**Hand-over note: road-marking contractors, after the depot visit**

The crews still set out new road lines with string and chalk, on foot in traffic. They want a self-driving robot that follows the survey file by satellite position and sprays thin guide marks for the line-painting truck to follow. We expect to sell 300 a year.

**Work**
- Marks at 0.7 m/s, within 10 mm of the file.
- Sprays a single dotted line, or a pair 40 to 60 mm apart.
- Uses their thin titanium dioxide liquid. One fill is 5 L, about 7 kg, and must mark at least 2.5 km of single line. Refilling takes a minute, without tools.
- Runs a 10-hour shift without charging.
- Climbs and descends van ramps of up to 20 degrees.
- Passes over loose objects 30 mm high between its wheels.

**Transport and handling**
- Stowed, no more than 950 mm long, 650 mm wide and 700 mm high.
- No more than 40 kg dry. Two people lift it full, so allow for twice its weight at the handholds.
- It will run into kerbs: allow 1,000 N rearward at a leading wheel.

**Surroundings and safety**
- Works in rain. The electronics need IP33; nobody hoses it down.
- One stop control on the machine ends driving and spraying together.

**What it must fit**
- The customers' survey antennas: 150 mm discs with a 5/8-11 UNC socket and a TNC connector.

**Money**
- Factory cost below 6,000 euro each.
- No more than 10,000 euro for special tooling in total. The customers' wishes still change, so we don't want to be tied to a shape.

## Design

**What a day on the road asks**

The parts add up to about 38 kg dry, so 45 kg full. Carried at 2 g that is 45 × 9.81 × 2 = 883 N. The mass will sit nearer the rear wheels, so I rate the rear handle for 600 N and the front one for 300 N.

On a 20 degree ramp the slope takes 151 N, a start at 1.4 m/s² takes 63 N and rolling about 13 N. On 160 mm wheel radius, shared by two wheels, that is 18 N m each.

**Three wheels, with the spray on the axle line**

Four wheels on a stiff body rock on uneven road, and they scrub sideways if steered by speed difference. Two driven rear wheels and one front caster always stand firm and turn on the spot, without suspension.

The nozzles sit midway between the driven wheels. The caster has then already passed, and nothing rolls over the wet mark. Nozzles at the nose, half a metre ahead, would move 3.5 mm sideways for each 0.4 degree of heading error.

**Motors beside the battery**

The 48 V, 20 Ah pack is 196 wide and belongs low, between the wheels. Its 52 upright cells of 5 Ah, 21.7 apart, take 174 by 152 of its 196 by 212, which leaves room for the protection board. Motors in line with the axle would each need 98 mm, plus about 60 for a planetary stage. Even with the body widened to the 650 limit, some 455 inside, only about 140 remains between them.

So each motor lies lengthwise on a right-angle reducer 66 deep. That leaves 239 between the reducers for the pack and its cover.

A 0.64 N m motor through 40:1 at 86% gives 22 N m, against the 18 needed. At 3,000 rpm the 320 mm tyre runs at 1.26 m/s; marking needs 0.7.

The reducer should not carry the wheel. A C45 half shaft runs in two 6004 bearings with centres 20 apart, in a turned housing on the chassis wall. With half the full weight on one wheel, 33 mm outside the outer bearing, that bearing sees 221 × 53 / 20 = 586 N, a small part of its 5 kN static rating. At 45 N m peak the shaft's 14 mm core under the drive key carries 84 MPa in torsion.

**A body folded from sheet**

A mould for a 661 by 384 deck would alone overrun the tooling limit. Laser-cut, bent sheet needs no special tools and can change with the next order. The chassis, deck and front floor are 3 mm 5052 aluminium and the covers 2 mm. The vented cowl and the tank tray, which get knocks and spills, are 1.5 mm stainless 304. Screws go into clinch nuts, since most joints are closed from one side.

**Taking kerbs and lifts through the nose**

The kerb force acts 141 mm below the front floor. A flat 3 mm floor alone, 375 wide, would see 141,500 / 562 = 252 MPa, above the sheet's yield. A top-hat beam under it makes a box with 25 mm between its plates. The beam's plate then carries 5.7 kN on 234 mm² beside the caster bolts, or 24 MPa. A pad inside the box takes the squeeze of those bolts.

The front handle hangs on a deck that overhangs the cowl. Flanges on the cowl's top edge are therefore screwed to a pan that closes the nose from below, and the cowl's upright walls carry the lift.

At the rear handle's screws the deck's 3 mm skirt alone would see an estimated 214 MPa, above its yield. A 4 mm aluminium angle backs it at each screw and is held to the deck by two countersunk screws, flush under the remote. By the cubes of the thicknesses the skirt keeps 27 parts of 91, or 64 MPa. The deck ahead of the angles sees about 131 MPa. The front skirt has half the load but a corner beside each screw, and sees about 150 MPa without angles.

**Two antennas, one on a slide**

One antenna gives no heading at standstill, so I use two, 660 apart. A 5 mm error between them is 0.43 degrees. At 900 apart it is 0.32, but a fixed mount that long makes the robot 1,063 long, over the limit. The rear antenna therefore rides on a slide with 240 of travel and a clamp screw.

People would lift by a grip on the slide. At the rear handle's 600 N, drawn out, the 25 by 12 aluminium arm, counted without its rail, would see 387 MPa and bend. So the slide is drawn by a 20 mm knob, too small to lift by. For a hand that still pushes up at the arm's end I allow 160 N, which is 55 N m at the rear carriage. Two carriages 70 apart turn that into 0.8 kN on the front one and 0.9 kN on the rear one, and the arm sees at most 103 MPa at a rail screw hole.

**From jug to dots**

A built-in tank has to be filled and rinsed on the road. A 5 L jug with a tap and quick coupling is swapped without tools. It lies in a raised tray, under which the antenna arm stows. The tray alone would let the jug hop out at a kerb, so a 25 mm strap, glued under the tray, runs over the jug's grip and closes with a hand buckle.

A 24 V diaphragm pump at 3 bar feeds a strainer, then a manifold with three valves and nozzles 26 apart. The middle one sprays the single line and the outer two the pair, 52 apart. The 22 mm coils leave 4 between them.

A 0.5 mm tip passes about 190 mL/min. Open 35% of the time it uses 66, so 5 L lasts 76 minutes, or 3.2 km. The tips stand 54 above the road, behind a guard whose edge is at 40.

**Wet nose, dry bay**

The pump stands in the vented nose, which drains through its floor. A splash wall with a foam rim parts the nose from the boards, and no hose enters the dry bay. The hatch stops on standoffs 2 mm above the deck and squeezes its 3 mm foam by a third. It is magnetic stainless 430, so the radio whips hold on by their magnets.

Hoses of 14 mm bend no tighter than 42 mm radius. The pressure hose loops out under the left side, where stones could reach it, so a 2 mm sheet guard under the front floor covers it from ahead and below. The guard's left end is low, and the strainer comes out over it. The rear antenna's lead has a spare coil for the slide. One contact of the stop button cuts the drive contactor, pump and valves; the other cuts the motor driver's torque.

**Putting it together, and opening it again**

Gearmotors go into the open chassis from above and the axles from outside. Battery cradle, cover with power units, rear shell and spray parts follow. The front floor comes with its caster, then boards, splash wall, hose guard, cowl and deck. Hatch, slide, tray, wheels, battery and jug come last, and the strap is closed over the jug.

The battery slides out at the rear once its plug and two thumb screws are undone. The main switch and fuse are outside. For work on the boards, jug, tray and antenna slide come off before the hatch. I accept that for a low, short machine.

**Check against the brief**

- Speed: met, 1.26 m/s available for 0.7.
- 10 mm accuracy: to be tested.
- Single line or pair: met, 52 apart where 40 to 60 is asked.
- Range: 3.2 km by calculation for the single line; tip flow to be tested. A pair halves it.
- Refill in a minute: to be tested; no tools needed.
- 10 hours: to be tested. At an estimated 72 W mean a 15 Ah pack would last exactly 10 hours, with no reserve, and miss it as it ages. The 20 Ah pack's 960 Wh last 13 hours new and 10.7 once it has faded to 80%. That is close for an estimated draw, which must be measured on the road.
- 20 degree ramps: missed, though the torque is met. No wheel stands behind the axle, so starts are limited to 1.4 m/s² and reversing to 0.3 m/s. Tipping is to be tested, and tail rollers must catch it, clear of ramp and wet marks. At a ramp's foot the road 150 behind the axle comes up to 44 on the body; the rollers must stand above that and still touch before the robot falls over. Their place, their arms and the load of a catch have to be worked out. Nose first it may descend only 10 degrees; steeper ramps it descends backward. The controller reads the pitch from the inertial unit: at 10 degrees nose down it stops, and then only backs up. The driven wheels are by then 206 from the edge of a 20 degree ramp. A stop at 1.4 m/s² takes 567 from 1.26 m/s but 89 from 0.5, so ramps are driven by the hand remote, and under it the controller allows 0.5 m/s at most.
- 30 mm objects: met beside the caster, 40 under the guard. One on the centre line meets the caster first, a miss: will the buyer let it be pushed aside?
- Size: met, 826 by 566 by 633 stowed, within 950 by 650 by 700.
- 40 kg dry: estimated 38 without the tail rollers, which leaves 2 for them; to be weighed.
- Lifting at 2 g: to be tested. With angles behind the rear handle, the weak spot is the front skirt at its handle screws, at an estimated 150 MPa.
- Kerb: the box is at 24 MPa; its joints to chassis and cowl are to be tested.
- IP33: to be tested, for the dry bay only. The pump, valves, buttons and stack light lie outside it and must be bought to that rating; their data sheets have yet to show it.
- Stop control: one button, wired for both; to be tested.
- Antennas: met, by 5/8-11 studs and TNC leads.
- Factory cost: not costed. Stock motors, caster, jug and wheels serve it.
- Tooling: not costed. Bent sheet and bar stock need only drilling jigs.

Not yet in the model that follows, and holding up its release:

- tail rollers
- buyer's answer on the caster

design.py (build123d, millimetres) builds the pieces and their assembly, and ends with product, the parts list, where each made piece names the folder of its shop programs. Its other words: bodies: what moves as one, the first standing still; joins: how the copies of a body hold; joints: a tree, each at 0 in the pose drawn; holds_by: the pair that keeps a setting, or hand, or load; stops: copies that meet at the end of a range; couples: gears, screws, belts and cables; rolls: how it runs on the floor; cables: drawn only; order: each copy with the way it comes from, and how far; show: about six seconds of the product at work; along: threaded on before the wire is fixed; in_place: wound, tied or threaded where it sits; carries: the load of its use; yearly: how many are made in a year; spec: the ratings, loads, sizes and flows of such a product; aside: pushed off its place meanwhile; drives: what moves each axis; tools: tool points with their payload; unit: two parts of one bought reducer or screw. Part 1 of 4:

FILE: design.py
"""GNSS road pre-marking robot. x to its left, y to its rear, z up; origin on the road under the axle."""

from math import cos, radians, sin, tan

from build123d import *


UP, DOWN, LEFT, RIGHT, AFT, FORE = (0, 0, 1), (0, 0, -1), (1, 0, 0), (-1, 0, 0), (0, 1, 0), (0, -1, 0)
BOTH = (1, -1)
STAND = (Align.CENTER, Align.CENTER, Align.MIN)
HANG = (Align.CENTER, Align.CENTER, Align.MAX)

# Holes and threads
CLEAR = {3: 3.4, 4: 4.5, 5: 5.5, 6: 6.6, 8: 9}
PITCH = {3: 0.5, 4: 0.7, 5: 0.8, 6: 1, 8: 1.25, 12: 1.75}
CLINCH_HOLE = {3: 4.2, 4: 5.4, 5: 6.4, 6: 8.7}
PANEL_THREAD, PANEL_HOLE, GROMMET_HOLE, HOSE_GROMMET_HOLE, PROW_HOLE = 22, 22.3, 20, 28, 36

# Sheet: the inside radius of every bend is one thickness
THIN, SHEET, PLATE = 1.5, 2, 3
RELIEF, SEAM = 1, 0.3
CORNER_SEAL, FOAM_T, FOAM_BITE = 6.5, 3, 0.7

# Deck, nose pan and handles
DECK_Z, DECK_HALF, NOSE_HALF, SKIRT = 330, 192, 86, 23
REAR_Y, KINK_Y, NOSE_Y = 45, -360, -616
SKIRT_SCREW_Z = DECK_Z - 13
OPENING = [(128, -398), (148, -365), (148, -132)]
PAN_Z, PAN_FLANGE, PAN_FRONT_Y, PAN_REAR_Y = DECK_Z - SKIRT, 17, -607, -445
HANDLE_ROD, HANDLE_BEND, HANDLE_REACH, HANDLE_THREAD = 12, 18, 44, 12
FRONT_HANDLE_SPAN, REAR_HANDLE_SPAN = 144, 240
ANGLE_T, ANGLE_HIGH, ANGLE_DEEP, ANGLE_LONG, ANGLE_SCREW_Y, FLAT_HEAD = 4, 18, 24, 60, 25, 2.2  # they back the skirt at the rear handle; their screws lie flush under the remote
HOSE_HOLE_AT, HOSE_HOLE = (67, -589), 24
LIGHT_CIRCLE, LIGHT_BUSH = 40, 12
STOP_AT, START_AT, LIGHT_AT = (95, -475), (47, -513), (-160, -34)
STOP_DEEP, START_DEEP, STOP_ROOM, START_ROOM = 46, 32, 24, 16  # contacts and plugs behind the deck, and their holes in the pan

# Chassis, rear shell, front floor and cowl
CHASSIS_HALF, CHASSIS_Z, CHASSIS_FRONT_Y, CHASSIS_REAR_Y = 188.5, 115, -186, 41.5
SIDE_WALL, REAR_WALL, FRONT_WALL, DECK_TAB, DECK_TAB_WIDE = 205, 30, 130, 31, 24
RETURN_WIDE = 28  # a return on each side wall's rear edge carries the axle's moment
SHELL_HALF, SHELL_Y, SHELL_TOP, WING_Z = CHASSIS_HALF + SHEET, CHASSIS_REAR_Y + SHEET, DECK_Z - SKIRT - 0.5, 243
FLOOR_Z, FLOOR_FLANGE, FLOOR_TAB_WIDE = 215, 28, 20
FLOOR_TOP, FLOOR_SCREW_Z = FLOOR_Z + PLATE, FLOOR_Z + 16
COWL_HALF, COWL_TOP, COWL_KINK_Y, PROW_Y, FLANK_ANGLE, COWL_STEP = DECK_HALF - PLATE, 324, -358, -548, 34, 100
PROW_HALF = COWL_HALF - (COWL_KINK_Y - PROW_Y) * tan(radians(FLANK_ANGLE))
VENT_LONG, VENT_HIGH, VENT_FIRST, VENT_LOWEST, VENT_PITCH, VENT_COUNT = 41, 3.5, 14, 228, (55, 16), (4, 5)
FLANK_SCREW_RUN = (62, 172)
TIE_RUN, TIE_WIDE, TIE_SCREW_RUN, TIE_SCREW_OUT = (108, 200), 19, (126, 180), 11  # flanges of the cowl that hold the nose down
PROW_TIE_HALF, PROW_TIE_SCREW_X = 46, 30
PROW_HOSE_AT, PAN_HOSE_AT, FLOOR_HOSE_AT = (31, 269), (66, -584), (92, -365)
DRAIN_D, DRAIN_AT = 10, (160, -354)
CLEAT_LEG, CLEAT_HIGH = 36, 28
WALL_Y, WALL_HALF, WALL_GAP, WALL_FOOT, WALL_SEAL_WIDE = -318, 181, 1, 22, 14

# Hatch, tray and feet
HATCH_EDGE = [(155, -427), (185, -358), (185, -92)]
TRIM_LIP, TRIM_DEEP, TRIM_GRIP = 1.6, 9, 0.2
LIMITER_D, LIMITER_HIGH = 7.1, 5  # M5 clinch standoffs in the deck stop the hatch when its foam gasket is squeezed by a third
HATCH_REAR_SCREW = (60, -117)  # a pair under the tray keeps the gasket squeezed along the rear edge, over the motor driver
HATCH_Z = DECK_Z - PLATE + LIMITER_HIGH
HATCH_TOP = HATCH_Z + SHEET
FOOT_LONG, FOOT_WIDE, FOOT_HIGH, FOOT_FLANGE, FOOT_WAIST, FOOT_HOLES, FOOT_FILLET = 68, 22, 44, 8, 20, 48, 7
FEET = [(s * 93, y) for s in BOTH for y in (-362, -165)]
TRAY_Z, TRAY_HALF, TRAY_FRONT_Y, TRAY_REAR_Y, TRAY_HIGH = HATCH_TOP + FOOT_HIGH, 104, -420, -99, 41
NOTCH_WIDE, NOTCH_SILL = 50, 7
PAD_SECTION, PAD_LONG, PAD_Z, FRONT_PAD_X, SIDE_PAD_Y = (20, 14), 24, TRAY_Z + 22, 40, (-310, -165)  # they stop the jug after 0.5, well before its tap meets the notch

# Jug and tap; the jug's origin is the middle of the foot of its front face
JUG_Y, JUG_Z = -398, TRAY_Z + THIN
JUG_LONG, JUG_HALF, JUG_CORNER, JUG_WALL = 294, 88, 36, 1.5
JUG_TOP = [(0, 122), (108, 122), (121, 162), (141, 162), (150, 110), (238, 110), (254, 174), (294, 174)]
JUG_SHOULDER = [(88, 140), (50, 172), (30, 184)]
CAP_Y, CAP_D, CAP_Z, CAP_HIGH, NECK_D = 51, 106, 130, 24, 92
JUG_BEADS, JUG_PANEL, JUG_LAND = (36, 45, 54), (138, 254, 33, 70), (56, 2)
JUG_BLEND, JUG_BLEND_Y = 5, 249  # round the filler deck and the hollow
STRAP_Y, STRAP_WIDE, STRAP_T = -225, 25, 1.5
STRAP_RUN = [(TRAY_HALF + 2, TRAY_Z), (TRAY_HALF + 2, TRAY_Z + TRAY_HIGH + 2), (JUG_HALF + 1, JUG_Z + 111), (10, JUG_Z + 160)]  # from under the tray to the top of the jug's grip
TAP_Z, TAP_PIVOT, SPOUT_D, SPOUT_LONG, BORE = 19, 29, 26, 12, 9
HOSE_D, TUBE_D, TUBE_BORE, SOCKET, BARB_BORE = 14, 6, 4, 12, 7
BEND_RADIUS = 3  # of hoses and tubes, in diameters

# Antennas and the pull-out arm
MOUNT_Z, FRONT_POST_Y, REAR_POST_Y = 378, -578, 82
POST_D, POST_HIGH, STUD_D, STUD_LONG, STUD_PITCH, POST_THREAD = 19, 85, 25.4 * 5 / 8, 14, 25.4 / 11, 16  # stud: 5/8-11 UNC survey mount
ANTENNA_D, PLUG_X = 150, -36
BRACKET_HALF, BRACKET_Y, HAT_FOOT, HAT_SCREW = 32, (-600, -538), 19, 11
BRIDGE_HALF, BRIDGE_TOP, BRIDGE_Y = 30, 368, (-84, REAR_Y)
CARRIAGE_Y, CARRIAGE_LONG, CARRIAGE_HOLES, CARRIAGE_THREAD, GUIDE_HIGH = 15, 58.8, 25, 4, 16  # MGN15H miniature guide
CARRIAGE_SPAN = 70
CARRIAGES = (CARRIAGE_Y, CARRIAGE_Y - CARRIAGE_SPAN)
RAIL_LONG, RAIL_WIDE, RAIL_HIGH, RAIL_PITCH, RAIL_SEAT, RAIL_HOLES = 368, 15, 10, 40, 5.5, 9
ARM_TRAVEL, ARM_WIDE, ARM_THICK, ARM_Y = 240, 25, 12, (-350, 116)
ARM_TOP = BRIDGE_TOP - PLATE - GUIDE_HIGH
RAIL_Y = CARRIAGE_Y - (CARRIAGE_SPAN + ARM_TRAVEL) / 2
BUFFER_D = 20
BUFFER_Y = CARRIAGES[1] - CARRIAGE_LONG / 2 - ARM_TRAVEL - BUFFER_D / 2
POST_PLATE_T, KNOB_Z, KNOB_THREAD = 4, 369, 8  # the knob is too small to lift the robot by
RISER_WIDE, RISER_HIGH, RISER_BORE, RISER_THREAD = 60, MOUNT_Z - POST_PLATE_T - ARM_TOP, 16, 12
WHIPS = [(130, -270), (130, -193)]

# Drive: places along the axle are measured from the robot's middle
AXLE_Z, TRACK, TYRE_D, TYRE_WIDE, RIM_D, RIM_WIDE, TREAD_BLOCKS, SPOKES = 160, 490, 320, 76, 203, 46, 32, 5
TREAD_GROOVES = (-20, -7, 7, 20)
RATIO, MOTOR_NM, MOTOR_RPM, EFFICIENCY = 40, 0.64, 3000, 0.86
REDUCER_X, REDUCER_SIDE, REDUCER_WIDE, REDUCER_NOSE, MOTOR_X = CHASSIS_HALF - PLATE, 70, 66, 60, 152
MOTOR_SIDE, MOTOR_LONG, BRAKE_LONG, ENCODER_LONG, FLANGE_CIRCLE = 60, 62, 22, 14, 70
BEARING_BORE, BEARING_D, BEARING_WIDE, BEARING_GAP = 20, 42, 12, 8  # 6004
INNER_BEARING_X = 186
OUTER_BEARING_X = INNER_BEARING_X + BEARING_WIDE + BEARING_GAP
COLLAR_X = OUTER_BEARING_X + BEARING_WIDE
SPIGOT_D, SPIGOT_LONG, HOUSING_D, HOUSING_LONG, FLANGE_D, FLANGE_THICK, SHOULDER_D = 47, 6, 54, 41.5, 82, 8, 37
BORE_CLIP, BORE_GROOVE, SHAFT_CLIP, SHAFT_GROOVE = 1.75, (44.5, 1.85), 1.2, (19, 1.3)  # DIN 472 42 and DIN 471 20
SEAL_X, SEAL_D, SEAL_WIDE, COLLAR_D = 223, BEARING_D + 0.3, 7, 25
INNER_SPACER, OUTER_SPACER = (20.1, 26), (37, 41.9)
SHAFT_X, DRIVE_D, DRIVE_END_X, HUB_X, HUB_LONG, NUT_THREAD, SHAFT_END_X = 126, 17, 180, 233, 26, 12, 283
SEAT_END_X = HUB_X + HUB_LONG - 1
WASHER = (13, 30, 6)  # DIN 7349
PRESS, SLIDE = 0.01, 0.02
DRIVE_PLAY = 0.06  # in the reducer's hollow shaft: 0.03 a side, against 0.024 of offset from spigot, housing and wall
DRIVE_KEY, HUB_KEY = (152, 40, 5, 3), (245.5, 18, 6, 3.5)  # DIN 6885 A: middle, length, width, depth in the shaft
HUB_D, HUB_FLANGE_D, HUB_FLANGE, HUB_CIRCLE, DISC_THICK = 34, 64, 6, 50, 14
DISC_X = HUB_X + HUB_LONG - HUB_FLANGE

# Caster
CASTER_Y, CASTER_D, CASTER_WIDE, TRAIL, CASTER_PLATE, CASTER_HOLES, CASTER_TURN = -494, 150, 34, 40, 84, 60, -90
CASTER_HIGH, PAD_BORE = 190, 50
PAD_HIGH = FLOOR_Z - CASTER_HIGH - PLATE
KEEL_HALF, KEEL_FOOT, KEEL_SCREW, KEEL_Y = CASTER_PLATE / 2 + 2 * PLATE, 21, 13, (CASTER_Y - CASTER_PLATE / 2, CHASSIS_FRONT_Y - 3 * PLATE)

# Battery bay
BATTERY_Z, BATTERY_WIDE, BATTERY_HIGH, BATTERY_LONG, BEZEL = 160, 196, 78, 212, 8
CRADLE_HALF, COVER_HALF, COVER_TOP, BAY_Y = 60, 102, 253, (-175, 28)
LIP_HALF, LIP_LONG, LIP_ANGLE = 52, 10, 20  # it leads the battery from the sill up onto the cradle

# Spray system
BEAM_HALF, BEAM_Y, BEAM_HIGH = 170, (-72, 40), 35
GUARD_HALF, GUARD_Z, GUARD_TOP, GUARD_REAR_Y = 52, (40, 76), 104, 24
BLOCK_LONG, BLOCK_Y, BLOCK_HIGH, NOZZLE_PITCH = 88, (-30, 10), 25, 26
BLOCK_Z = CHASSIS_Z - SHEET - BLOCK_HIGH / 2
NOZZLES = [k * NOZZLE_PITCH for k in (-1, 0, 1)]
VALVE_THREAD, VALVE_BORE, VALVE_DEEP, VALVE_LIFT, SEAT_BORE, SEAT_DEEP = 12, 11, 16, 0.6, 2, 13.5
NOSE_D, NOSE_DEEP, NOSE_RING, NOSE_LEAD, LINK_D = 7, 22, 19, 0.4, 3  # the cartridge's nose seals in a reamed bore
PORT_THREAD, PORT_BORE, PORT_DEEP, PORT_LONG, PORT_CHAMFER = 10, 9, 10.5, 8, 0.8  # each port is faced, and chamfered for its O-ring
GALLERY_D, GALLERY_Y, OUTLET_D = 6, -18, 4
# At 3 bar a tip passes 190 mL/min of the thin titanium dioxide liquid, and 145 if it is as thick as 100 mPa s.
# Its valve is open for 35 to 45% of the way, in dots 50 apart: 66 mL/min at 0.7 m/s, so 5 L mark 3.2 km.
ORIFICE, ORIFICE_LAND = 0.5, 0.5
PUMP_Y, PORT_Z, PORT_X = -365, 28, 44
FILTER_X, FILTER_Y, FILTER_Z, FILTER_BOSS = 180, -246, 185, 12
SWEEP_DROP, SWEEP_R, SWEEP_TURN = 42, 16, 36  # the strainer's swept inlet elbow, which points toward the pump
HANGER_Y, HANGER_FLANGE, HANGER_DROP = (-236, -196), 24, 40
HOSE_GUARD_X, HOSE_GUARD_Y, HOSE_GUARD_Z = (80, 146, 172), (-404, -384, -262), (130, 165)
CLIP_WALL, CLIP_REACH, TUBE_SLOPE, TUBE_AT = 1, 9, 36, (-150, 168)  # P-clips, and the feed tube's run down the left wall
TUBE_X = CHASSIS_HALF + CLIP_WALL + TUBE_D / 2

# Electronics: middle of each unit, and its screws from there
BOARD_AT, BOARD_SIZE, BOARD_HOLES, BOARD_T, STANDOFF = (-4, -256), (130, 100), (120, 90), 1.6, 10
EAR = 2
DRIVER = (0, -128, COVER_TOP), [(s * 81, t * 30) for s in BOTH for t in BOTH]
CONVERTER = (-48, -38, COVER_TOP), [(0, 35), (0, -35)]
CONTACTOR = (60, -45, COVER_TOP), [(26, 0), (-26, 0)]
INERTIAL = (7, -45, COVER_TOP), [(0, 22), (0, -22)]
PRECHARGE = (58, -2, COVER_TOP), [(28, 0), (-28, 0)]
RECEIVER = (-138, -256, FLOOR_TOP), [(0, 50), (0, -50)]
MODEM = (100, -256, FLOOR_TOP), [(0, 46), (0, -46)]
RADIO = (154, -275, FLOOR_TOP), [(0, 31), (0, -31)]

# Hand remote, laid on the deck
REMOTE_AT, REMOTE_TURN = (108, -18), 8


def seat(x, y, z, out=UP):
    """Where a screw's head bears; its z points out of the work."""
    return Location(Plane((x, y, z), z_dir=out))


def behind(seats, grip):
    """The far ends of those holes, facing the other way."""
    return [s * Location((0, 0, -grip), (180, 0, 0)) for s in seats]


def mirrored(half):
    """A whole outline, anticlockwise, from its left half listed front to rear."""
    return [*half, *((-x, y) for x, y in reversed(half))]


def flank(s, front, rear):
    """The outside of an upright slanted wall: origin at its rear end on the road, x forward along it."""
    along = Vector(s * (front[0] - rear[0]), front[1] - rear[1]).normalized()
    return Plane((s * rear[0], rear[1], 0), x_dir=along, z_dir=(-s * along.Y, s * along.X, 0))


def on_flank(wall, run, z, depth=0):
    return seat(*(wall.origin + wall.x_dir * run - wall.z_dir * depth + Vector(0, 0, z)), wall.z_dir)


def on_tube(run):
    """A point of the feed tube's straight run."""
    return TUBE_X, TUBE_AT[0] + run * cos(radians(TUBE_SLOPE)), TUBE_AT[1] - run * sin(radians(TUBE_SLOPE))


def clip_place(middle, d, out, toward):
    """A P-clip round a line of diameter d, on a wall that faces out; its loop lies toward that side of its screw."""
    return Location(Plane(Vector(middle) - Vector(out) * (d / 2 + CLIP_WALL) - Vector(toward) * CLIP_REACH, x_dir=toward, z_dir=out))


def on_unit(*units):
    return [seat(x + u, y + v, z + EAR) for (x, y, z), holes in units for u, v in holes]


DECK_EDGE = [(NOSE_HALF, NOSE_Y), (DECK_HALF, KINK_Y), (DECK_HALF, REAR_Y)]
COWL_EDGE = [(PROW_HALF, PROW_Y), (COWL_HALF, COWL_KINK_Y), (COWL_HALF, CHASSIS_FRONT_Y)]
DECK_FLANKS = [flank(s, *DECK_EDGE[:2]) for s in BOTH]
COWL_FLANKS = [flank(s, *COWL_EDGE[:2]) for s in BOTH]
AXLES = [Location(Plane((0, 0, AXLE_Z), x_dir=FORE, z_dir=out)) for out in (LEFT, RIGHT)]
MOTORS = [Location(Plane((s * MOTOR_X, -REDUCER_NOSE, AXLE_Z), x_dir=RIGHT, z_dir=AFT)) for s in BOTH]
SQUARE = PolarLocations(FLANGE_CIRCLE / 2, 4, 45).local_locations
HUB_HOLES = PolarLocations(HUB_CIRCLE / 2, SPOKES, 36).local_locations
CASTER = Location((0, CASTER_Y, CASTER_HIGH))
FORK = CASTER * Rot(0, 0, -CASTER_TURN)
CASTER_WHEEL = FORK * Location((0, TRAIL, CASTER_D / 2 - CASTER_HIGH), (0, 90, 0))
JUG = Location((0, JUG_Y, JUG_Z))
TAP = Location(Plane((0, JUG_Y, JUG_Z + TAP_Z), x_dir=LEFT, z_dir=FORE))
ANTENNAS = [Location((0, y, MOUNT_Z + POST_HIGH)) for y in (FRONT_POST_Y, REAR_POST_Y)]
REMOTE = Location((*REMOTE_AT, DECK_Z), (0, 0, REMOTE_TURN))
VALVES = [seat(x, BLOCK_Y[0], BLOCK_Z, FORE) for x in NOZZLES]
CORNER_SEALS = [Location(Plane((s * x, y, z), x_dir=(-s, 0, 0) if s * ahead * up > 0 else (0, -ahead, 0), z_dir=(0, 0, up))) for x, y, z, ahead, up in (
    (CHASSIS_HALF - PLATE, CHASSIS_FRONT_Y + PLATE, CHASSIS_Z + PLATE, -1, 1), (CHASSIS_HALF - PLATE, CHASSIS_REAR_Y - PLATE, CHASSIS_Z + PLATE, 1, 1),
    (COWL_HALF - THIN - PLATE, CHASSIS_FRONT_Y - PLATE, FLOOR_TOP, 1, 1), (DECK_HALF - PLATE, REAR_Y - PLATE, DECK_Z - PLATE, 1, -1)) for s in BOTH]
JUG_PADS = [*(Location(Plane((s * FRONT_PAD_X, TRAY_FRONT_Y + THIN + PAD_SECTION[0] / 2, PAD_Z), x_dir=LEFT, z_dir=UP)) for s in BOTH),
            *(Location(Plane((s * (TRAY_HALF - THIN - PAD_SECTION[1] / 2), y, PAD_Z), x_dir=AFT, z_dir=LEFT)) for s in BOTH for y in SIDE_PAD_Y)]
CLEATS = [Location(), Location((0, 0, 2 * FLOOR_SCREW_Z), (0, 180, 0))]
VALVE_LEADS_AT, AERIAL_LEAD_AT = (-84, CHASSIS_FRONT_Y - CLIP_WALL - TUBE_D / 2, 150), (-70, 20, COVER_TOP + CLIP_WALL + 2)
TUBE_CLIPS = [*(clip_place(on_tube(run), TUBE_D, LEFT, (0, -sin(radians(TUBE_SLOPE)), -cos(radians(TUBE_SLOPE)))) for run in (0, 72)), clip_place(VALVE_LEADS_AT, TUBE_D, FORE, RIGHT)]
LEAD_CLIP = clip_place(AERIAL_LEAD_AT, 4, UP, AFT)

# Screws, grommets and panel parts
HATCH_SCREWS = [seat(x, y, HATCH_TOP) for x, y in mirrored([(60, -408), (132, -408), (157, -376), (164, -248), (164, -143), (128, -117), HATCH_REAR_SCREW])]
DECK_SCREWS = [seat(s * 168, y, DECK_Z) for s in BOTH for y in (-65, 23)]
SKIRT_SCREWS = [seat(s * DECK_HALF, y, SKIRT_SCREW_Z, (s, 0, 0)) for s in BOTH for y in (-330, -206)]
PAN_SCREWS = [on_flank(wall, run, SKIRT_SCREW_Z) for wall in DECK_FLANKS for run in (107, 243)]
TIE_SCREWS = [*(seat(*on_flank(wall, run, PAN_Z - THIN, -TIE_SCREW_OUT).position, DOWN) for wall in COWL_FLANKS for run in TIE_SCREW_RUN),
              *(seat(s * PROW_TIE_SCREW_X, PROW_Y - TIE_SCREW_OUT, PAN_Z - THIN, DOWN) for s in BOTH)]
COWL_SCREWS = [*(seat(s * COWL_HALF, y, FLOOR_SCREW_Z, (s, 0, 0)) for s in BOTH for y in (-342, -220)),
               *(on_flank(wall, run, FLOOR_SCREW_Z) for wall in COWL_FLANKS for run in FLANK_SCREW_RUN),
               *(seat(s * 35, PROW_Y, FLOOR_SCREW_Z, FORE) for s in BOTH)]
FRONT_HANDLE_SCREWS = [seat(s * FRONT_HANDLE_SPAN / 2, NOSE_Y + PLATE, SKIRT_SCREW_Z, AFT) for s in BOTH]
REAR_HANDLE_SCREWS = [seat(s * REAR_HANDLE_SPAN / 2, REAR_Y - PLATE - ANGLE_T, SKIRT_SCREW_Z, FORE) for s in BOTH]
ANGLE_SCREWS = [seat(s * REAR_HANDLE_SPAN / 2 + t * 20, ANGLE_SCREW_Y, DECK_Z) for s in BOTH for t in BOTH]
SKIRT_ANGLES = [Location(), Location((-REAR_HANDLE_SPAN, 0, 0))]
SHELL_SCREWS = [*(seat(s * SHELL_HALF, y, 262, (s, 0, 0)) for s in BOTH for y in (-110, 10)), *(seat(s * 92, SHELL_Y, CHASSIS_Z + 18, AFT) for s in BOTH)]
FLOOR_BOLTS, CLEAT_BOLTS = ([seat(s * x, CHASSIS_FRONT_Y - PLATE, FLOOR_SCREW_Z, FORE) for s in BOTH] for x in (55, 166))
CLEAT_SCREWS = [seat(s * CHASSIS_HALF, y, FLOOR_SCREW_Z, (s, 0, 0)) for s in BOTH for y in (-168, -155)]
CLIP_SCREWS = [clip * Pos(0, 0, 2 * CLIP_WALL) for clip in (*TUBE_CLIPS, LEAD_CLIP)]
LIGHT_SCREWS = [seat(*LIGHT_AT, DECK_Z - PLATE, DOWN) * p for p in PolarLocations(LIGHT_CIRCLE / 2, 3).local_locations]
CASTER_BOLTS = [seat(s * CASTER_HOLES / 2, CASTER_Y + t * CASTER_HOLES / 2, FLOOR_TOP) for s in BOTH for t in BOTH]
KEEL_SCREWS = [seat(s * (KEEL_HALF + KEEL_SCREW), y, FLOOR_TOP) for s in BOTH for y in (-490, -420, -350, -256)]
CRADLE_SCREWS, COVER_SCREWS = ([seat(s * (half + 10), -155, CHASSIS_Z, DOWN) for s in BOTH] for half in (CRADLE_HALF, COVER_HALF - 1))
BEAM_SCREWS = [seat(s * (half + 10), 18, CHASSIS_Z - SHEET, DOWN) for half in (CRADLE_HALF, COVER_HALF - 1) for s in BOTH]
GUARD_SCREWS = [seat(s * 36, BEAM_Y[0] - PLATE, 94, FORE) for s in BOTH]
BLOCK_SCREWS = [seat(s * NOZZLE_PITCH / 2, 2, BLOCK_Z - BLOCK_HIGH / 2, DOWN) for s in BOTH]
BATTERY_SCREWS = [seat(s * 111, SHELL_Y + BEZEL, BATTERY_Z + BATTERY_HIGH / 2, AFT) for s in BOTH]
WALL_SCREWS = [seat(x, WALL_Y - 13, FLOOR_TOP + SHEET) for x in (-140, 0, 140)]
PUMP = (0, PUMP_Y, FLOOR_TOP), [(s * 33, y) for s in BOTH for y in (16, -24)]  # all four screws lie under the hatch
HANGER_SCREWS = [seat(FILTER_X - FILTER_BOSS - 14, y, FLOOR_Z - SHEET, DOWN) for y in (-227, -207)]
HOSE_GUARD_SCREWS = [seat(x, -395, FLOOR_Z - SHEET, DOWN) for x in (96, 130)]
FILTER_SCREWS = [seat(FILTER_X - FILTER_BOSS - SHEET, FILTER_Y + y, FILTER_Z, RIGHT) for y in (18, 30)]
COVER_UNIT_SCREWS = on_unit(DRIVER, CONVERTER, CONTACTOR, PRECHARGE, INERTIAL)
FLOOR_UNIT_SCREWS = on_unit(RECEIVER, MODEM, RADIO, PUMP)
STANDOFFS = [seat(BOARD_AT[0] + s * BOARD_HOLES[0] / 2, BOARD_AT[1] + t * BOARD_HOLES[1] / 2, FLOOR_Z) for s in BOTH for t in BOTH]
FOOT_BOLTS = [seat(x, y + t * FOOT_HOLES / 2, HATCH_Z, DOWN) for x, y in FEET for t in BOTH]
TRAY_SCREWS = [seat(x, y + t * FOOT_HOLES / 2, JUG_Z) for x, y in FEET for t in BOTH]
BRACKET_SCREWS = [seat(s * (BRACKET_HALF + HAT_SCREW), y, DECK_Z + PLATE) for s in BOTH for y in (-590, -548)]
BRIDGE_SCREWS = [seat(s * (BRIDGE_HALF + HAT_SCREW), y, DECK_Z + PLATE) for s in BOTH for y in (-72, 26)]
CARRIAGE_SCREWS = [seat(s * CARRIAGE_HOLES / 2, y + t * CARRIAGE_HOLES / 2, BRIDGE_TOP) for y in CARRIAGES for s in BOTH for t in BOTH]
RAIL_SCREWS = [seat(0, RAIL_Y + (k - (RAIL_HOLES - 1) / 2) * RAIL_PITCH, ARM_TOP + RAIL_SEAT) for k in range(RAIL_HOLES)]
RISER_SCREWS = [seat(0, y, ARM_TOP - ARM_THICK, DOWN) for y in (58, 106)]
POST_PLATE_SCREWS = [seat(s * 22, y, MOUNT_Z) for s in BOTH for y in (64, 107)]
POST_SCREWS = [seat(0, FRONT_POST_Y, MOUNT_Z - PLATE, DOWN), seat(0, REAR_POST_Y, MOUNT_Z - POST_PLATE_T, DOWN)]
ARM_CLAMP = seat(-BRIDGE_HALF, -1, ARM_TOP - 4, RIGHT)
AXLE_SCREWS = [axle * Pos(0, 0, CHASSIS_HALF + FLANGE_THICK) * p for axle in AXLES for p in SQUARE]
MOTOR_SCREWS = [motor * Location((0, 0, -8), (180, 0, 0)) * p for motor in MOTORS for p in SQUARE]
HUB_SCREWS = [axle * Pos(0, 0, HUB_X + HUB_LONG) * p for axle in AXLES for p in HUB_HOLES]
SHEET_GROMMETS = {"Splash wall-1": seat(-40, WALL_Y, 292, AFT), "Rear shell-1": seat(-40, SHELL_Y, 288, AFT), "Nozzle beam-1": seat(-64, BEAM_Y[0], 96, FORE)}
PLATE_GROMMETS = {"Chassis-1": seat(CHASSIS_HALF, -166, 275, LEFT), "Front floor-1": seat(-86, -220, FLOOR_Z, DOWN), "Deck-1": seat(0, -553, DECK_Z)}
PAN_GROMMET, PROW_GROMMET = seat(*PAN_HOSE_AT, PAN_Z + SHEET), seat(PROW_HOSE_AT[0], PROW_Y, PROW_HOSE_AT[1], FORE)
FLOOR_GROMMET = seat(*FLOOR_HOSE_AT, FLOOR_TOP)
STOP_BUTTON, START_BUTTON, LIGHT = (seat(*at, DECK_Z) for at in (STOP_AT, START_AT, LIGHT_AT))
BATTERY_SOCKET = seat(68, SHELL_Y, 288, AFT)
MAIN_SWITCH, FUSE_HOLDER = (seat(-COWL_HALF, y, 280, RIGHT) for y in (-235, -282))


def holes(seats, d, depth=8):
    """Holes under those seats, in the part being built."""
    with Locations(*seats):
        Cylinder(d / 2, depth, align=HANG, mode=Mode.SUBTRACT)


def countersinks(seats, d, deep):
    """A chamfer of 45 degrees at the mouths of those holes."""
    with Locations(*seats):
        Cone(d / 2, d / 2 + deep, deep, align=HANG, mode=Mode.SUBTRACT)


def tap_drill(d, long):
    """Diameter and depth of the drill for a blind thread."""
    return round(d - PITCH[d], 1), long + 3 * PITCH[d]


def tapped(seats, d, long):
    holes(seats, d, long)
    holes(seats, *tap_drill(d, long))


def turned(points, plane=Plane.XZ):
    """A half section (radius, height) to revolve about z."""
    with BuildSketch(plane) as section:
        Polygon(*points, align=None)
    return section.sketch


def inset(outline, by, closed=True):
    """The outline's corners, with every edge moved to its left."""
    corners = [Vector(p) for p in outline]
    lefts = [Vector(a.Y - b.Y, b.X - a.X).normalized() for a, b in zip(corners, corners[1:] + corners[:closed])]
    pairs = zip(lefts[-1:] + lefts, lefts) if closed else zip(lefts[:1] + lefts, lefts + lefts[-1:])
    return [p + (m + n) * (by / (1 + m.dot(n))) for p, (m, n) in zip(corners, pairs)]


def bent(plane, points, t):
    """The section of a bent strip; the metal lies to the left of the points."""
    face, back = [Vector(p) for p in points], inset(points, t, closed=False)
    with BuildSketch(plane) as section:
        Polygon(*face, *reversed(back), align=None)
        for k in range(1, len(face) - 1):
            leftward = (face[k] - face[k - 1]).cross(face[k + 1] - face[k]).Z > 0
            fillet(section.vertices().sort_by_distance(face[k])[0], 2 * t if leftward else t)
            fillet(section.vertices().sort_by_distance(back[k])[0], t if leftward else 2 * t)
    return section.sketch


def flange(a, b, z, high, t, ears=(0, 0), ear_high=None, laps=(False, False)):
    """A square flange on the edge a to b of a plate whose outer face is at z. Ears close its corners; one that laps covers the next flange's edge."""
    start, along = Vector(a.X, a.Y, z), (b - a).normalized()
    out, long = Vector(along.Y, -along.X), (b - a).length - 2 * RELIEF
    plane = Plane(start + along * RELIEF, x_dir=out, z_dir=out.cross(Vector(0, 0, high)))
    extrude(bent(plane, [(-1, 0), (2 * t, 0), (2 * t, abs(high))], t), amount=long, dir=along)
    if any(ears):
        before, after = (t * tan(radians(turn / 2)) + RELIEF - SEAM + lap * t if turn else 0 for turn, lap in zip(ears, laps))
        leg = [(t, 2 * t + RELIEF), (2 * t, 2 * t + RELIEF), (2 * t, ear_high or abs(high)), (t, ear_high or abs(high))]
        extrude(turned(leg, Plane(plane.origin - along * before, plane.x_dir, plane.z_dir)), amount=before + long + after, dir=along)


def corner_turns(outline):
    """Degrees by which a closed outline turns at each corner."""
    ways = [Vector(b) - Vector(a) for a, b in zip(outline[-1:] + outline, outline + outline[:1])]
    return [m.get_angle(n) for m, n in zip(ways, ways[1:])]


def hat(half, top, base, span, t, foot=HAT_FOOT):
    """A top-hat section along y, with its feet on base."""
    points = [(-half - foot, base + t), (-half, base + t), (-half, top), (half, top), (half, base + t), (half + foot, base + t)]
    extrude(bent(Plane.XZ.offset(-span[0]), points[::-1], t), amount=span[1] - span[0], dir=AFT)


# ---- Body sheets; they share the robot's origin as their datum


def make_deck():
    outline = mirrored(DECK_EDGE)
    edge, turns = inset(outline, 2 * PLATE), corner_turns(outline)
    with BuildPart() as deck:
        with BuildSketch(Plane.XY.offset(DECK_Z - PLATE)):
            Polygon(*edge, align=None)
            with BuildSketch(mode=Mode.SUBTRACT) as opening:
                Polygon(*mirrored(OPENING), align=None)
                fillet(opening.vertices(), 8)
        extrude(amount=PLATE)
        for k in range(len(edge)):
            flange(edge[k - 1], edge[k], DECK_Z, -SKIRT, PLATE, ears=(turns[k - 1], turns[k]))
        holes(HATCH_SCREWS, LIMITER_D)
        holes(BRACKET_SCREWS + BRIDGE_SCREWS, CLINCH_HOLE[4])
        holes(DECK_SCREWS, CLEAR[5])
        holes(SKIRT_SCREWS + PAN_SCREWS + LIGHT_SCREWS, CLEAR[4])
        holes(FRONT_HANDLE_SCREWS + REAR_HANDLE_SCREWS, CLEAR[6])
        holes(ANGLE_SCREWS, CLEAR[4])
        countersinks(ANGLE_SCREWS, CLEAR[4], FLAT_HEAD)
        holes([STOP_BUTTON], PANEL_HOLE)
        holes([LIGHT], LIGHT_BUSH + 0.5)
        holes([START_BUTTON], 12.3)
        holes([PLATE_GROMMETS["Deck-1"]], GROMMET_HOLE)
        holes([seat(*HOSE_HOLE_AT, DECK_Z)], HOSE_HOLE)
    return deck.part


def make_nose_pan():
    front, kink = inset(mirrored(DECK_EDGE), PLATE + 2 * SHEET)[:2]
    edge = [Vector(p) for p in mirrored([(front.X + (kink.X - front.X) * (y - front.Y) / (kink.Y - front.Y), y) for y in (PAN_FRONT_Y, PAN_REAR_Y)])]
    with BuildPart() as pan:
        with BuildSketch(Plane.XY.offset(PAN_Z)):
            Polygon(*edge, align=None)
        extrude(amount=SHEET)
        flange(*edge[:2], PAN_Z, PAN_FLANGE, SHEET)
        flange(*edge[2:], PAN_Z, PAN_FLANGE, SHEET)
        holes(PAN_SCREWS + TIE_SCREWS, CLINCH_HOLE[4])
        holes([STOP_BUTTON], STOP_ROOM, SKIRT)
        holes([START_BUTTON], START_ROOM, SKIRT)
        holes([PAN_GROMMET], HOSE_GROMMET_HOLE)
    return pan.part


def make_chassis():
    edge = inset(mirrored([(CHASSIS_HALF, CHASSIS_FRONT_Y), (CHASSIS_HALF, CHASSIS_REAR_Y)]), 2 * PLATE)
    with BuildPart() as chassis:
        with BuildSketch(Plane.XY.offset(CHASSIS_Z)):
            Polygon(*edge, align=None)
        extrude(amount=PLATE)
        for k, (high, ears) in enumerate(((FRONT_WALL, (90, 90)), (SIDE_WALL, (90, 0)), (REAR_WALL, (90, 90)), (SIDE_WALL, (0, 90)))):
            flange(edge[k - 1], edge[k], CHASSIS_Z, high, PLATE, ears=ears, laps=(k == 0, k == 0))  # the front wall laps the sides, and shuts the bay behind the cowl
        low = CHASSIS_Z + REAR_WALL + 2 * RELIEF
        for s in BOTH:
            with BuildSketch(Plane.YZ.offset(s * CHASSIS_HALF)):  # an ear under the return closes the corner
                with Locations((CHASSIS_REAR_Y - PLATE - SEAM, CHASSIS_Z + REAR_WALL)):
                    Rectangle(2 * PLATE, REAR_WALL - 2 * PLATE - RELIEF, align=Align.MAX)
            extrude(amount=-s * PLATE)
            corner = [(s * CHASSIS_HALF, CHASSIS_REAR_Y - 3 * PLATE), (s * CHASSIS_HALF, CHASSIS_REAR_Y), (s * (CHASSIS_HALF - RETURN_WIDE), CHASSIS_REAR_Y)]
            extrude(bent(Plane.XY.offset(low), corner[::s], PLATE), amount=CHASSIS_Z + SIDE_WALL - low, dir=UP)
        for x, y, _ in (screw.position for screw in DECK_SCREWS):
            out = Vector(x, 0, 0).normalized()
            tab = [(CHASSIS_HALF, CHASSIS_Z + SIDE_WALL - 1), (CHASSIS_HALF, DECK_Z - PLATE), (CHASSIS_HALF - DECK_TAB, DECK_Z - PLATE)]
            extrude(bent(Plane((0, y, 0), x_dir=out, z_dir=out.cross(Vector(UP))), tab, PLATE), amount=DECK_TAB_WIDE / 2, both=True)
        holes([axle * Pos(0, 0, CHASSIS_HALF) for axle in AXLES], SPIGOT_D + 0.4)
        holes(AXLE_SCREWS, CLEAR[6], 12)
        holes(DECK_SCREWS, CLINCH_HOLE[5])
        holes(SHELL_SCREWS + CLIP_SCREWS[:3], CLINCH_HOLE[4])
        holes(FLOOR_BOLTS, CLINCH_HOLE[6])
        holes(CLEAT_BOLTS, CLEAR[6])
        holes(CRADLE_SCREWS + COVER_SCREWS + BEAM_SCREWS + CLEAT_SCREWS, CLEAR[4])
        holes(BLOCK_SCREWS, CLINCH_HOLE[4], 32)
        holes([PLATE_GROMMETS["Chassis-1"]], GROMMET_HOLE)
    return chassis.part


def make_corner_seal():
    """Sealant over the bend relief, inside a corner of the dry bay; the bead along each seam is not drawn"""
    with BuildPart() as seal:
        for plane, way, mode in ((Plane.YZ, LEFT, Mode.ADD), (Plane.XZ, AFT, Mode.INTERSECT)):
            with BuildSketch(plane) as section:
                Rectangle(CORNER_SEAL, CORNER_SEAL, align=Align.MIN)
                fillet(section.vertices().sort_by_distance((0, 0, 0))[0], PLATE)
            extrude(amount=CORNER_SEAL, dir=way, mode=mode)
        split(bisect_by=Plane((CORNER_SEAL, CORNER_SEAL, 1), z_dir=(-1, -1, -1)))
    return seal.part


def make_corner_cleat():
    """It takes the pull of the front floor from the chassis' front wall into its side wall. The right one is turned over."""
    x, y = CHASSIS_HALF - PLATE, CHASSIS_FRONT_Y + PLATE
    with BuildPart() as cleat:
        extrude(bent(Plane.XY.offset(FLOOR_SCREW_Z), [(x - CLEAT_LEG, y), (x, y), (x, y + CLEAT_LEG)], PLATE), amount=CLEAT_HIGH / 2, both=True)
        holes(CLEAT_BOLTS[:1], CLINCH_HOLE[6], 12)
        holes(CLEAT_SCREWS[:2], CLINCH_HOLE[4])
    return cleat.part


def make_rear_shell():
    """The rear face, with a wing along each side above the axle."""
    half = [(SHELL_HALF, CHASSIS_FRONT_Y), (SHELL_HALF, SHELL_Y)]
    with BuildPart() as shell:
        extrude(bent(Plane.XY.offset(WING_Z), mirrored(half), SHEET), amount=SHELL_TOP - WING_Z, dir=UP)
        with BuildSketch(Plane.XZ.offset(-SHELL_Y)):
            with Locations((0, CHASSIS_Z)):
                Rectangle(2 * (SHELL_HALF - 2 * SHEET), WING_Z - CHASSIS_Z, align=(Align.CENTER, Align.MIN))
        extrude(amount=SHEET)
        with BuildSketch(Plane.XZ.offset(-SHELL_Y)):
            with Locations((0, BATTERY_Z + BATTERY_HIGH / 2)):
                RectangleRounded(BATTERY_WIDE + 4, BATTERY_HIGH + 3, 3)
        extrude(amount=SHEET, mode=Mode.SUBTRACT)
        holes(SHELL_SCREWS, CLEAR[4])
        holes(BATTERY_SCREWS, CLINCH_HOLE[5], 12)
        holes([PLATE_GROMMETS["Chassis-1"] * Pos(0, 0, SHEET)], GROMMET_HOLE + 6)
        holes([SHEET_GROMMETS["Rear shell-1"]], GROMMET_HOLE)
        holes([BATTERY_SOCKET], PANEL_HOLE)
    return shell.part


def make_front_floor():
    prow, kink = inset(mirrored(COWL_EDGE), THIN + 2 * PLATE)[:2]
    edge = [Vector(p) for p in mirrored([(prow.X, prow.Y), (kink.X, kink.Y), (kink.X, CHASSIS_FRONT_Y - 2 * PLATE)])]
    with BuildPart() as floor:
        with BuildSketch(Plane.XY.offset(FLOOR_Z)):
            Polygon(*edge, align=None)
        extrude(amount=PLATE)
        for k, ears in ((-1, (0, 0)), (1, (0, 90)), (2, (90, 90)), (3, (90, 0))):
            flange(edge[k], edge[k + 1], FLOOR_Z, FLOOR_FLANGE, PLATE, ears=ears, laps=(k == 3, k == 1))  # the side flanges lap the rear one, up to the chassis
        for s, wall in zip(BOTH, COWL_FLANKS):
            for run in FLANK_SCREW_RUN:
                ends = (on_flank(wall, run + t * s * (FLOOR_TAB_WIDE / 2 + RELIEF), 0, THIN + 2 * PLATE).position for t in BOTH)
                flange(*ends, FLOOR_Z, FLOOR_FLANGE, PLATE)
        holes(COWL_SCREWS + WALL_SCREWS + FLOOR_UNIT_SCREWS + HANGER_SCREWS + HOSE_GUARD_SCREWS, CLINCH_HOLE[4])
        holes(FLOOR_BOLTS + CLEAT_BOLTS, CLEAR[6])
        holes(CASTER_BOLTS, CLEAR[8])
        holes(KEEL_SCREWS, CLEAR[5])
        holes([seat(s * DRAIN_AT[0], DRAIN_AT[1], FLOOR_TOP) for s in BOTH], DRAIN_D)
        holes(behind(STANDOFFS, 0), CLINCH_HOLE[3])
        holes([PLATE_GROMMETS["Front floor-1"]], GROMMET_HOLE)
        holes([FLOOR_GROMMET], HOSE_GROMMET_HOLE)
    return floor.part


def make_caster_beam():
    """With the front floor it forms a box from prow to chassis, which takes the caster's blow at a kerb."""
    half = [(KEEL_HALF, CASTER_HIGH), (KEEL_HALF, FLOOR_Z - PLATE), (KEEL_HALF + KEEL_FOOT, FLOOR_Z - PLATE)]
    with BuildPart() as beam:
        extrude(bent(Plane.XZ.offset(-KEEL_Y[0]), [(-x, z) for x, z in half[::-1]] + half, PLATE), amount=KEEL_Y[1] - KEEL_Y[0], dir=AFT)
        holes(CASTER_BOLTS, CLEAR[8], FLOOR_TOP - CASTER_HIGH)
        holes(KEEL_SCREWS, CLINCH_HOLE[5])
    return beam.part


def make_cowl():
    """Its flanks and prow are the webs that carry the nose and the front handle: their top flanges are screwed to the nose pan."""
    left, step_z = COWL_EDGE[::-1], PAN_Z - 2 * THIN - RELIEF
    tie = [(0, step_z - 1), (0, PAN_Z - THIN), (TIE_WIDE, PAN_Z - THIN)]
    with BuildPart() as cowl:
        extrude(bent(Plane.XY.offset(FLOOR_Z), [(-x, y) for x, y in left] + COWL_EDGE, THIN), amount=COWL_TOP - FLOOR_Z, dir=UP)
        step = [on_flank(COWL_FLANKS[0], COWL_STEP, 0, depth).position for depth in (-10, 10)]
        with BuildSketch(Plane.XY.offset(step_z)):
            Polygon(*mirrored([(step[0].X, NOSE_Y), *((p.X, p.Y) for p in step)]), align=None)
        extrude(amount=SKIRT, dir=UP, mode=Mode.SUBTRACT)
        vents = [(VENT_FIRST + VENT_LONG / 2 + i * VENT_PITCH[0], VENT_LOWEST + k * VENT_PITCH[1]) for i in range(VENT_COUNT[0]) for k in range(VENT_COUNT[1])]
        for wall in COWL_FLANKS:
            with BuildSketch(wall):
                with Locations(*((run, z * wall.y_dir.Z) for run, z in vents)):
                    SlotOverall(VENT_LONG, VENT_HIGH)
            extrude(amount=-THIN, mode=Mode.SUBTRACT)
            across = Plane(wall.origin + wall.x_dir * TIE_RUN[0], x_dir=wall.z_dir, z_dir=wall.z_dir.cross(Vector(UP)))
            extrude(bent(across, tie, THIN), amount=TIE_RUN[1] - TIE_RUN[0], dir=wall.x_dir)
        extrude(bent(Plane((0, PROW_Y, 0), x_dir=FORE, z_dir=RIGHT), tie, THIN), amount=PROW_TIE_HALF, both=True)
        holes(COWL_SCREWS + TIE_SCREWS, CLEAR[4])
        holes(SKIRT_SCREWS, CLINCH_HOLE[4])
        holes([MAIN_SWITCH, FUSE_HOLDER], PANEL_HOLE)
        holes([PROW_GROMMET], PROW_HOLE)
    return cowl.part


def make_splash_wall():
    """It parts the wet nose from the boards, and follows floor, cowl, deck and hatch with a narrow gap."""
    low, step, top = FLOOR_TOP + 2 * SHEET + RELIEF, FLOOR_Z + FLOOR_FLANGE + WALL_GAP, DECK_Z - PLATE - WALL_GAP
    wide, mouth = COWL_HALF - THIN - WALL_GAP, OPENING[-1][0] - 2 * WALL_GAP
    half = [(wide - PLATE, low), (wide - PLATE, step), (wide, step), (wide, top - PLATE), (wide - PLATE, top), (mouth, top), (mouth, HATCH_Z - WALL_GAP)]
    with BuildPart() as wall:
        extrude(bent(Plane.YZ, [(WALL_Y - WALL_FOOT, FLOOR_TOP), (WALL_Y, FLOOR_TOP), (WALL_Y, step)], SHEET), amount=WALL_HALF, both=True)
        extrude(turned(mirrored(half), Plane.XZ.offset(-WALL_Y)), amount=SHEET, dir=FORE)
        holes(WALL_SCREWS, CLEAR[4])
        holes([SHEET_GROMMETS["Splash wall-1"]], GROMMET_HOLE)
    return wall.part


def make_wall_seal():
    """Closed-cell EPDM foam, stuck on the splash wall's back; its rim presses on floor, cowl, deck and hatch."""
    side, step, top, mouth = COWL_HALF - THIN, FLOOR_Z + FLOOR_FLANGE, DECK_Z - PLATE, OPENING[-1][0]
    half = [(side - PLATE - 2, FLOOR_TOP), (side - PLATE, FLOOR_TOP + 2), (side - PLATE, step), (side, step), (side, top), (mouth, top), (mouth, HATCH_Z)]
    with BuildPart() as seal:
        with BuildSketch(Plane.XZ.offset(-WALL_Y)):
            Polygon(*inset(mirrored(half), -FOAM_BITE), align=None)
            with Locations((0, (FLOOR_TOP + top) / 2)):
                RectangleRounded(2 * (side - WALL_SEAL_WIDE), top - FLOOR_TOP - 2 * WALL_SEAL_WIDE, 8, mode=Mode.SUBTRACT)
        extrude(amount=FOAM_T, dir=AFT)
    return seal.part


def make_battery_cradle():
    root, under = BAY_Y[1] + 2 * RELIEF, BATTERY_Z - SHEET
    lip = [(BAY_Y[1] - 1, under), (root, under), (root + LIP_LONG * cos(radians(LIP_ANGLE)), under - LIP_LONG * sin(radians(LIP_ANGLE)))]
    with BuildPart() as cradle:
        hat(CRADLE_HALF, BATTERY_Z, CHASSIS_Z + PLATE, BAY_Y, SHEET, foot=18)
        extrude(bent(Plane.YZ, lip, SHEET), amount=LIP_HALF, both=True)
        holes(CRADLE_SCREWS + BEAM_SCREWS[:2], CLINCH_HOLE[4])
    return cradle.part


def make_battery_cover():
    with BuildPart() as cover:
        hat(COVER_HALF, COVER_TOP, CHASSIS_Z + PLATE, BAY_Y, SHEET, foot=16)
        holes(COVER_SCREWS + BEAM_SCREWS[2:] + COVER_UNIT_SCREWS + CLIP_SCREWS[3:], CLINCH_HOLE[4])
    return cover.part


def make_nozzle_beam():
    """It stiffens the chassis between the wheels, shields the valves and carries the nozzle guard."""
    low = CHASSIS_Z - BEAM_HIGH
    with BuildPart() as beam:
        extrude(bent(Plane.YZ, [(BEAM_Y[1], low), (BEAM_Y[1], CHASSIS_Z), (BEAM_Y[0], CHASSIS_Z), (BEAM_Y[0], low)], SHEET), amount=BEAM_HALF, both=True)
        holes([SHEET_GROMMETS["Nozzle beam-1"]], GROMMET_HOLE)
        holes(BEAM_SCREWS + BLOCK_SCREWS, CLEAR[4], 30)
        holes(GUARD_SCREWS, CLINCH_HOLE[4])
    return beam.part


def make_nozzle_guard():
    """It reaches 14 below the tips, ahead and at both sides, against stones and cross wind."""
    front = BEAM_Y[0] - PLATE
    with BuildPart() as guard:
        plan = [(-GUARD_HALF, GUARD_REAR_Y), (-GUARD_HALF, front), (GUARD_HALF, front), (GUARD_HALF, GUARD_REAR_Y)]
        extrude(bent(Plane.XY.offset(GUARD_Z[0]), plan, PLATE), amount=GUARD_Z[1] - GUARD_Z[0], dir=UP)
        with BuildSketch(Plane.XZ.offset(-front)) as tongue:
            with Locations((0, GUARD_Z[1])):
                Rectangle(2 * (GUARD_HALF - 2 * PLATE - RELIEF), GUARD_TOP - GUARD_Z[1], align=(Align.CENTER, Align.MIN))
            fillet(tongue.vertices().group_by(Axis.Y)[-1], 4)
        extrude(amount=PLATE, dir=AFT)
        holes(GUARD_SCREWS, CLEAR[4])
    return guard.part


def make_filter_hanger():
    x = FILTER_X - FILTER_BOSS
    with BuildPart() as hanger:
        section = [(x, FLOOR_Z - HANGER_DROP), (x, FLOOR_Z), (x - HANGER_FLANGE, FLOOR_Z)]
        extrude(bent(Plane.XZ.offset(-HANGER_Y[0]), section, SHEET), amount=HANGER_Y[1] - HANGER_Y[0], dir=AFT)
        holes(HANGER_SCREWS + FILTER_SCREWS, CLEAR[4])
    return hanger.part


def make_hose_guard():
    """It covers the pressure hose from ahead and below; the strainer comes out over its low left end."""
    (right, notch, left), (front, web, rear), (low, step) = HOSE_GUARD_X, HOSE_GUARD_Y, HOSE_GUARD_Z
    with BuildPart() as guard:
        extrude(bent(Plane.YZ.offset(right), [(rear, low), (web, low), (web, FLOOR_Z), (front, FLOOR_Z)], SHEET), amount=left - right, dir=LEFT)
        with Locations((notch, front, step)):
            Box(left - notch, web - front + 1, FLOOR_Z - step, align=(Align.MIN, Align.MIN, Align.MIN), mode=Mode.SUBTRACT)
        holes(HOSE_GUARD_SCREWS, CLEAR[4])
    return guard.part


def make_skirt_angle():
    """It backs the deck's skirt at a screw of the rear handle and takes most of the bending; its edge clears the deck's bend."""
    y, z = REAR_Y - PLATE, DECK_Z - PLATE
    section = [(y, z - ANGLE_HIGH), (y, z - PLATE), (y - PLATE, z), (y - ANGLE_DEEP, z), (y - ANGLE_DEEP, z - ANGLE_T), (y - ANGLE_T, z - ANGLE_T), (y - ANGLE_T, z - ANGLE_HIGH)]
    with BuildPart() as angle:
        extrude(turned(section, Plane.YZ.offset(REAR_HANDLE_SPAN / 2)), amount=ANGLE_LONG / 2, both=True)
        holes(REAR_HANDLE_SCREWS[:1], CLEAR[6])
        holes(ANGLE_SCREWS[:2], 4, 12)
    return angle.part


def handle(span):
    """A loop of rod; its tapped ends stand on y = 0 and it reaches toward +y."""
    with BuildPart() as loop:
        with BuildLine():
            FilletPolyline((-span / 2, 0), (-span / 2, HANDLE_REACH), (span / 2, HANDLE_REACH), (span / 2, 0), radius=HANDLE_BEND)
        with BuildSketch(Plane((-span / 2, 0, 0), z_dir=AFT)):
            Circle(HANDLE_ROD / 2)
        sweep()
        tapped([seat(s * span / 2, 0, 0, FORE) for s in BOTH], 6, HANDLE_THREAD)
    return loop.part


def make_front_handle():
    return handle(FRONT_HANDLE_SPAN)


def make_rear_handle():
    return handle(REAR_HANDLE_SPAN)


# ---- Hatch and tank tray


def make_hatch():
    with BuildPart() as hatch:
        with BuildSketch(Plane.XY.offset(HATCH_Z)) as plate:
            Polygon(*inset(mirrored(HATCH_EDGE), TRIM_LIP), align=None)
            fillet(plate.vertices(), 2)
        extrude(amount=SHEET)
        holes(HATCH_SCREWS + FOOT_BOLTS, CLEAR[5])
    return hatch.part


def make_hatch_gasket():
    """Closed-cell EPDM foam, stuck on the deck."""
    with BuildPart() as gasket:
        with BuildSketch(Plane.XY.offset(DECK_Z)) as ring:
            Polygon(*inset(mirrored(HATCH_EDGE), TRIM_DEEP + 0.5), align=None)
            Polygon(*mirrored(OPENING), align=None, mode=Mode.SUBTRACT)
            fillet(ring.vertices(), 8)
        extrude(amount=FOAM_T)
        holes(HATCH_SCREWS, LIMITER_D + 1)
    return gasket.part


def trim_section(t):
    """A rubber U, open toward +y; its lips stand a little closer than the sheet that they grip."""
    outer, slot = t / 2 + TRIM_LIP, (t - TRIM_GRIP) / 2
    half = [(TRIM_LIP, slot), (TRIM_DEEP, slot), (TRIM_DEEP, outer), (0.8, outer), (0, outer - 0.8)]
    return half + [(y, -z) for y, z in reversed(half)]


def trim(long, t, mitres=(0, 0)):
    with BuildPart() as strip:
        extrude(turned(trim_section(t), Plane.YZ), amount=long, dir=LEFT)
        split(bisect_by=Plane((0, 0, 0), z_dir=(1, -tan(radians(mitres[0])), 0)))
        split(bisect_by=Plane((long, 0, 0), z_dir=(-1, -tan(radians(mitres[1])), 0)))
    return strip.part


def hatch_trim_size(k):
    """Length, sheet and mitres of the trim on the hatch's k-th edge: front, flank, side, rear."""
    outline = mirrored(HATCH_EDGE)
    turns = corner_turns(outline)
    return (Vector(outline[k]) - Vector(outline[k - 1])).length, SHEET, (turns[k - 1] / 2, turns[k] / 2)

def hatch_trim_place(k, s=1):
    a, b = (Vector(s * x, y, HATCH_Z + SHEET / 2) for x, y in (mirrored(HATCH_EDGE)[i] for i in (k - 1, k)))
    return Location(Plane(a, x_dir=b - a, z_dir=(0, 0, s)))


def make_hatch_front_trim():
    return trim(*hatch_trim_size(0))


def make_hatch_flank_trim():
    return trim(*hatch_trim_size(1))


def make_hatch_side_trim():
    return trim(*hatch_trim_size(2))


def make_hatch_rear_trim():
    return trim(*hatch_trim_size(3))


TRAY_TRIM_HALF = TRAY_HALF - THIN - TRIM_LIP
TRAY_SIDE_TRIM = TRAY_REAR_Y - TRAY_FRONT_Y + 2 * TRIM_LIP
TRAY_REAR_TRIM = 2 * TRAY_TRIM_HALF
TRAY_FRONT_TRIM = TRAY_TRIM_HALF - NOTCH_WIDE / 2


def tray_trim_place(x, y, along):
    return Location(Plane((x, y, TRAY_Z + TRAY_HIGH + TRIM_LIP), x_dir=along, z_dir=Vector(along).cross(Vector(DOWN))))


def make_tray_side_trim():
    return trim(TRAY_SIDE_TRIM, THIN)


def make_tray_rear_trim():
    return trim(TRAY_REAR_TRIM, THIN)


def make_tray_front_trim():
    return trim(TRAY_FRONT_TRIM, THIN)


def make_tank_tray():
    edge = inset(mirrored([(TRAY_HALF, TRAY_FRONT_Y), (TRAY_HALF, TRAY_REAR_Y)]), 2 * THIN)
    with BuildPart() as tray:
        with BuildSketch(Plane.XY.offset(TRAY_Z)):
            Polygon(*edge, align=None)
        extrude(amount=THIN)
        for k in range(len(edge)):
            flange(edge[k - 1], edge[k], TRAY_Z, TRAY_HIGH, THIN, ears=(90, 90), ear_high=TRAY_HIGH - TRIM_DEEP + 1)
        with BuildSketch(Plane.XZ.offset(-TRAY_FRONT_Y)):
            with Locations((0, TRAY_Z + NOTCH_SILL + TRAY_HIGH)):
                RectangleRounded(NOTCH_WIDE, 2 * TRAY_HIGH, 18)
        extrude(amount=-THIN, mode=Mode.SUBTRACT)
        holes(TRAY_SCREWS, CLEAR[5])
    return tray.part


def make_jug_pad():
    """Rubber bar, stuck inside the tray: lying flat at the front, on edge at the sides."""
    with BuildPart() as pad:
        Box(PAD_LONG, *PAD_SECTION)
    return pad.part


def make_tray_foot():
    with BuildPart() as foot:
        with BuildSketch(Plane.YZ):
            Rectangle(FOOT_LONG, FOOT_HIGH, align=(Align.CENTER, Align.MIN))
            with Locations(*((s * (FOOT_WAIST + FOOT_LONG) / 2, FOOT_HIGH / 2) for s in BOTH)):
                RectangleRounded(FOOT_LONG, FOOT_HIGH - 2 * FOOT_FLANGE, FOOT_FILLET, mode=Mode.SUBTRACT)
        extrude(amount=FOOT_WIDE / 2, both=True)
        holes([seat(0, s * FOOT_HOLES / 2, FOOT_HIGH) for s in BOTH], 5, FOOT_FLANGE)
        holes([seat(0, s * FOOT_HOLES / 2, 0, DOWN) for s in BOTH], CLEAR[5], FOOT_FLANGE)
    return foot.part


# ---- Antenna mounts


def make_antenna_bracket():
    with BuildPart() as bracket:
        hat(BRACKET_HALF, MOUNT_Z, DECK_Z, BRACKET_Y, PLATE)
        holes(BRACKET_SCREWS, CLEAR[4])
        holes(POST_SCREWS[:1], CLEAR[8])
    return bracket.part


def make_guide_bridge():
    with BuildPart() as bridge:
        hat(BRIDGE_HALF, BRIDGE_TOP, DECK_Z, BRIDGE_Y, PLATE)
        holes(BRIDGE_SCREWS, CLEAR[4])
        holes(CARRIAGE_SCREWS, CLEAR[3])
        holes([ARM_CLAMP], CLINCH_HOLE[5])
    return bridge.part


def make_antenna_arm():
    """Origin: on the centre line of its top face, over the axle when pushed in."""
    with BuildPart() as arm:
        with Locations((0, ARM_Y[0], 0)):
            Box(ARM_WIDE, ARM_Y[1] - ARM_Y[0], ARM_THICK, align=(Align.CENTER, Align.MIN, Align.MAX))
        holes([seat(0, s.position.Y, 0) for s in RAIL_SCREWS], 3, ARM_THICK)
        holes([seat(0, BUFFER_Y, 0)], 5, ARM_THICK)
        holes([seat(0, s.position.Y, 0) for s in RISER_SCREWS], CLEAR[5], ARM_THICK)
    return arm.part


def make_riser():
    """Origin: under the antenna post. Its front face stops the arm on the bridge."""
    with BuildPart() as riser:
        with Locations((0, REAR_Y - REAR_POST_Y, 0)):
            Box(RISER_WIDE, ARM_Y[1] - REAR_Y, RISER_HIGH, align=(Align.CENTER, Align.MIN, Align.MIN))
        holes([seat(0, 0, RISER_HIGH)], RISER_BORE, RISER_HIGH)
        tapped([seat(s.position.X, s.position.Y - REAR_POST_Y, RISER_HIGH) for s in POST_PLATE_SCREWS], 4, RISER_THREAD)
        tapped([seat(0, ARM_Y[1] - REAR_POST_Y, KNOB_Z - ARM_TOP, AFT)], 5, KNOB_THREAD)
        tapped([seat(0, s.position.Y - REAR_POST_Y, 0, DOWN) for s in RISER_SCREWS], 5, RISER_THREAD)
    return riser.part
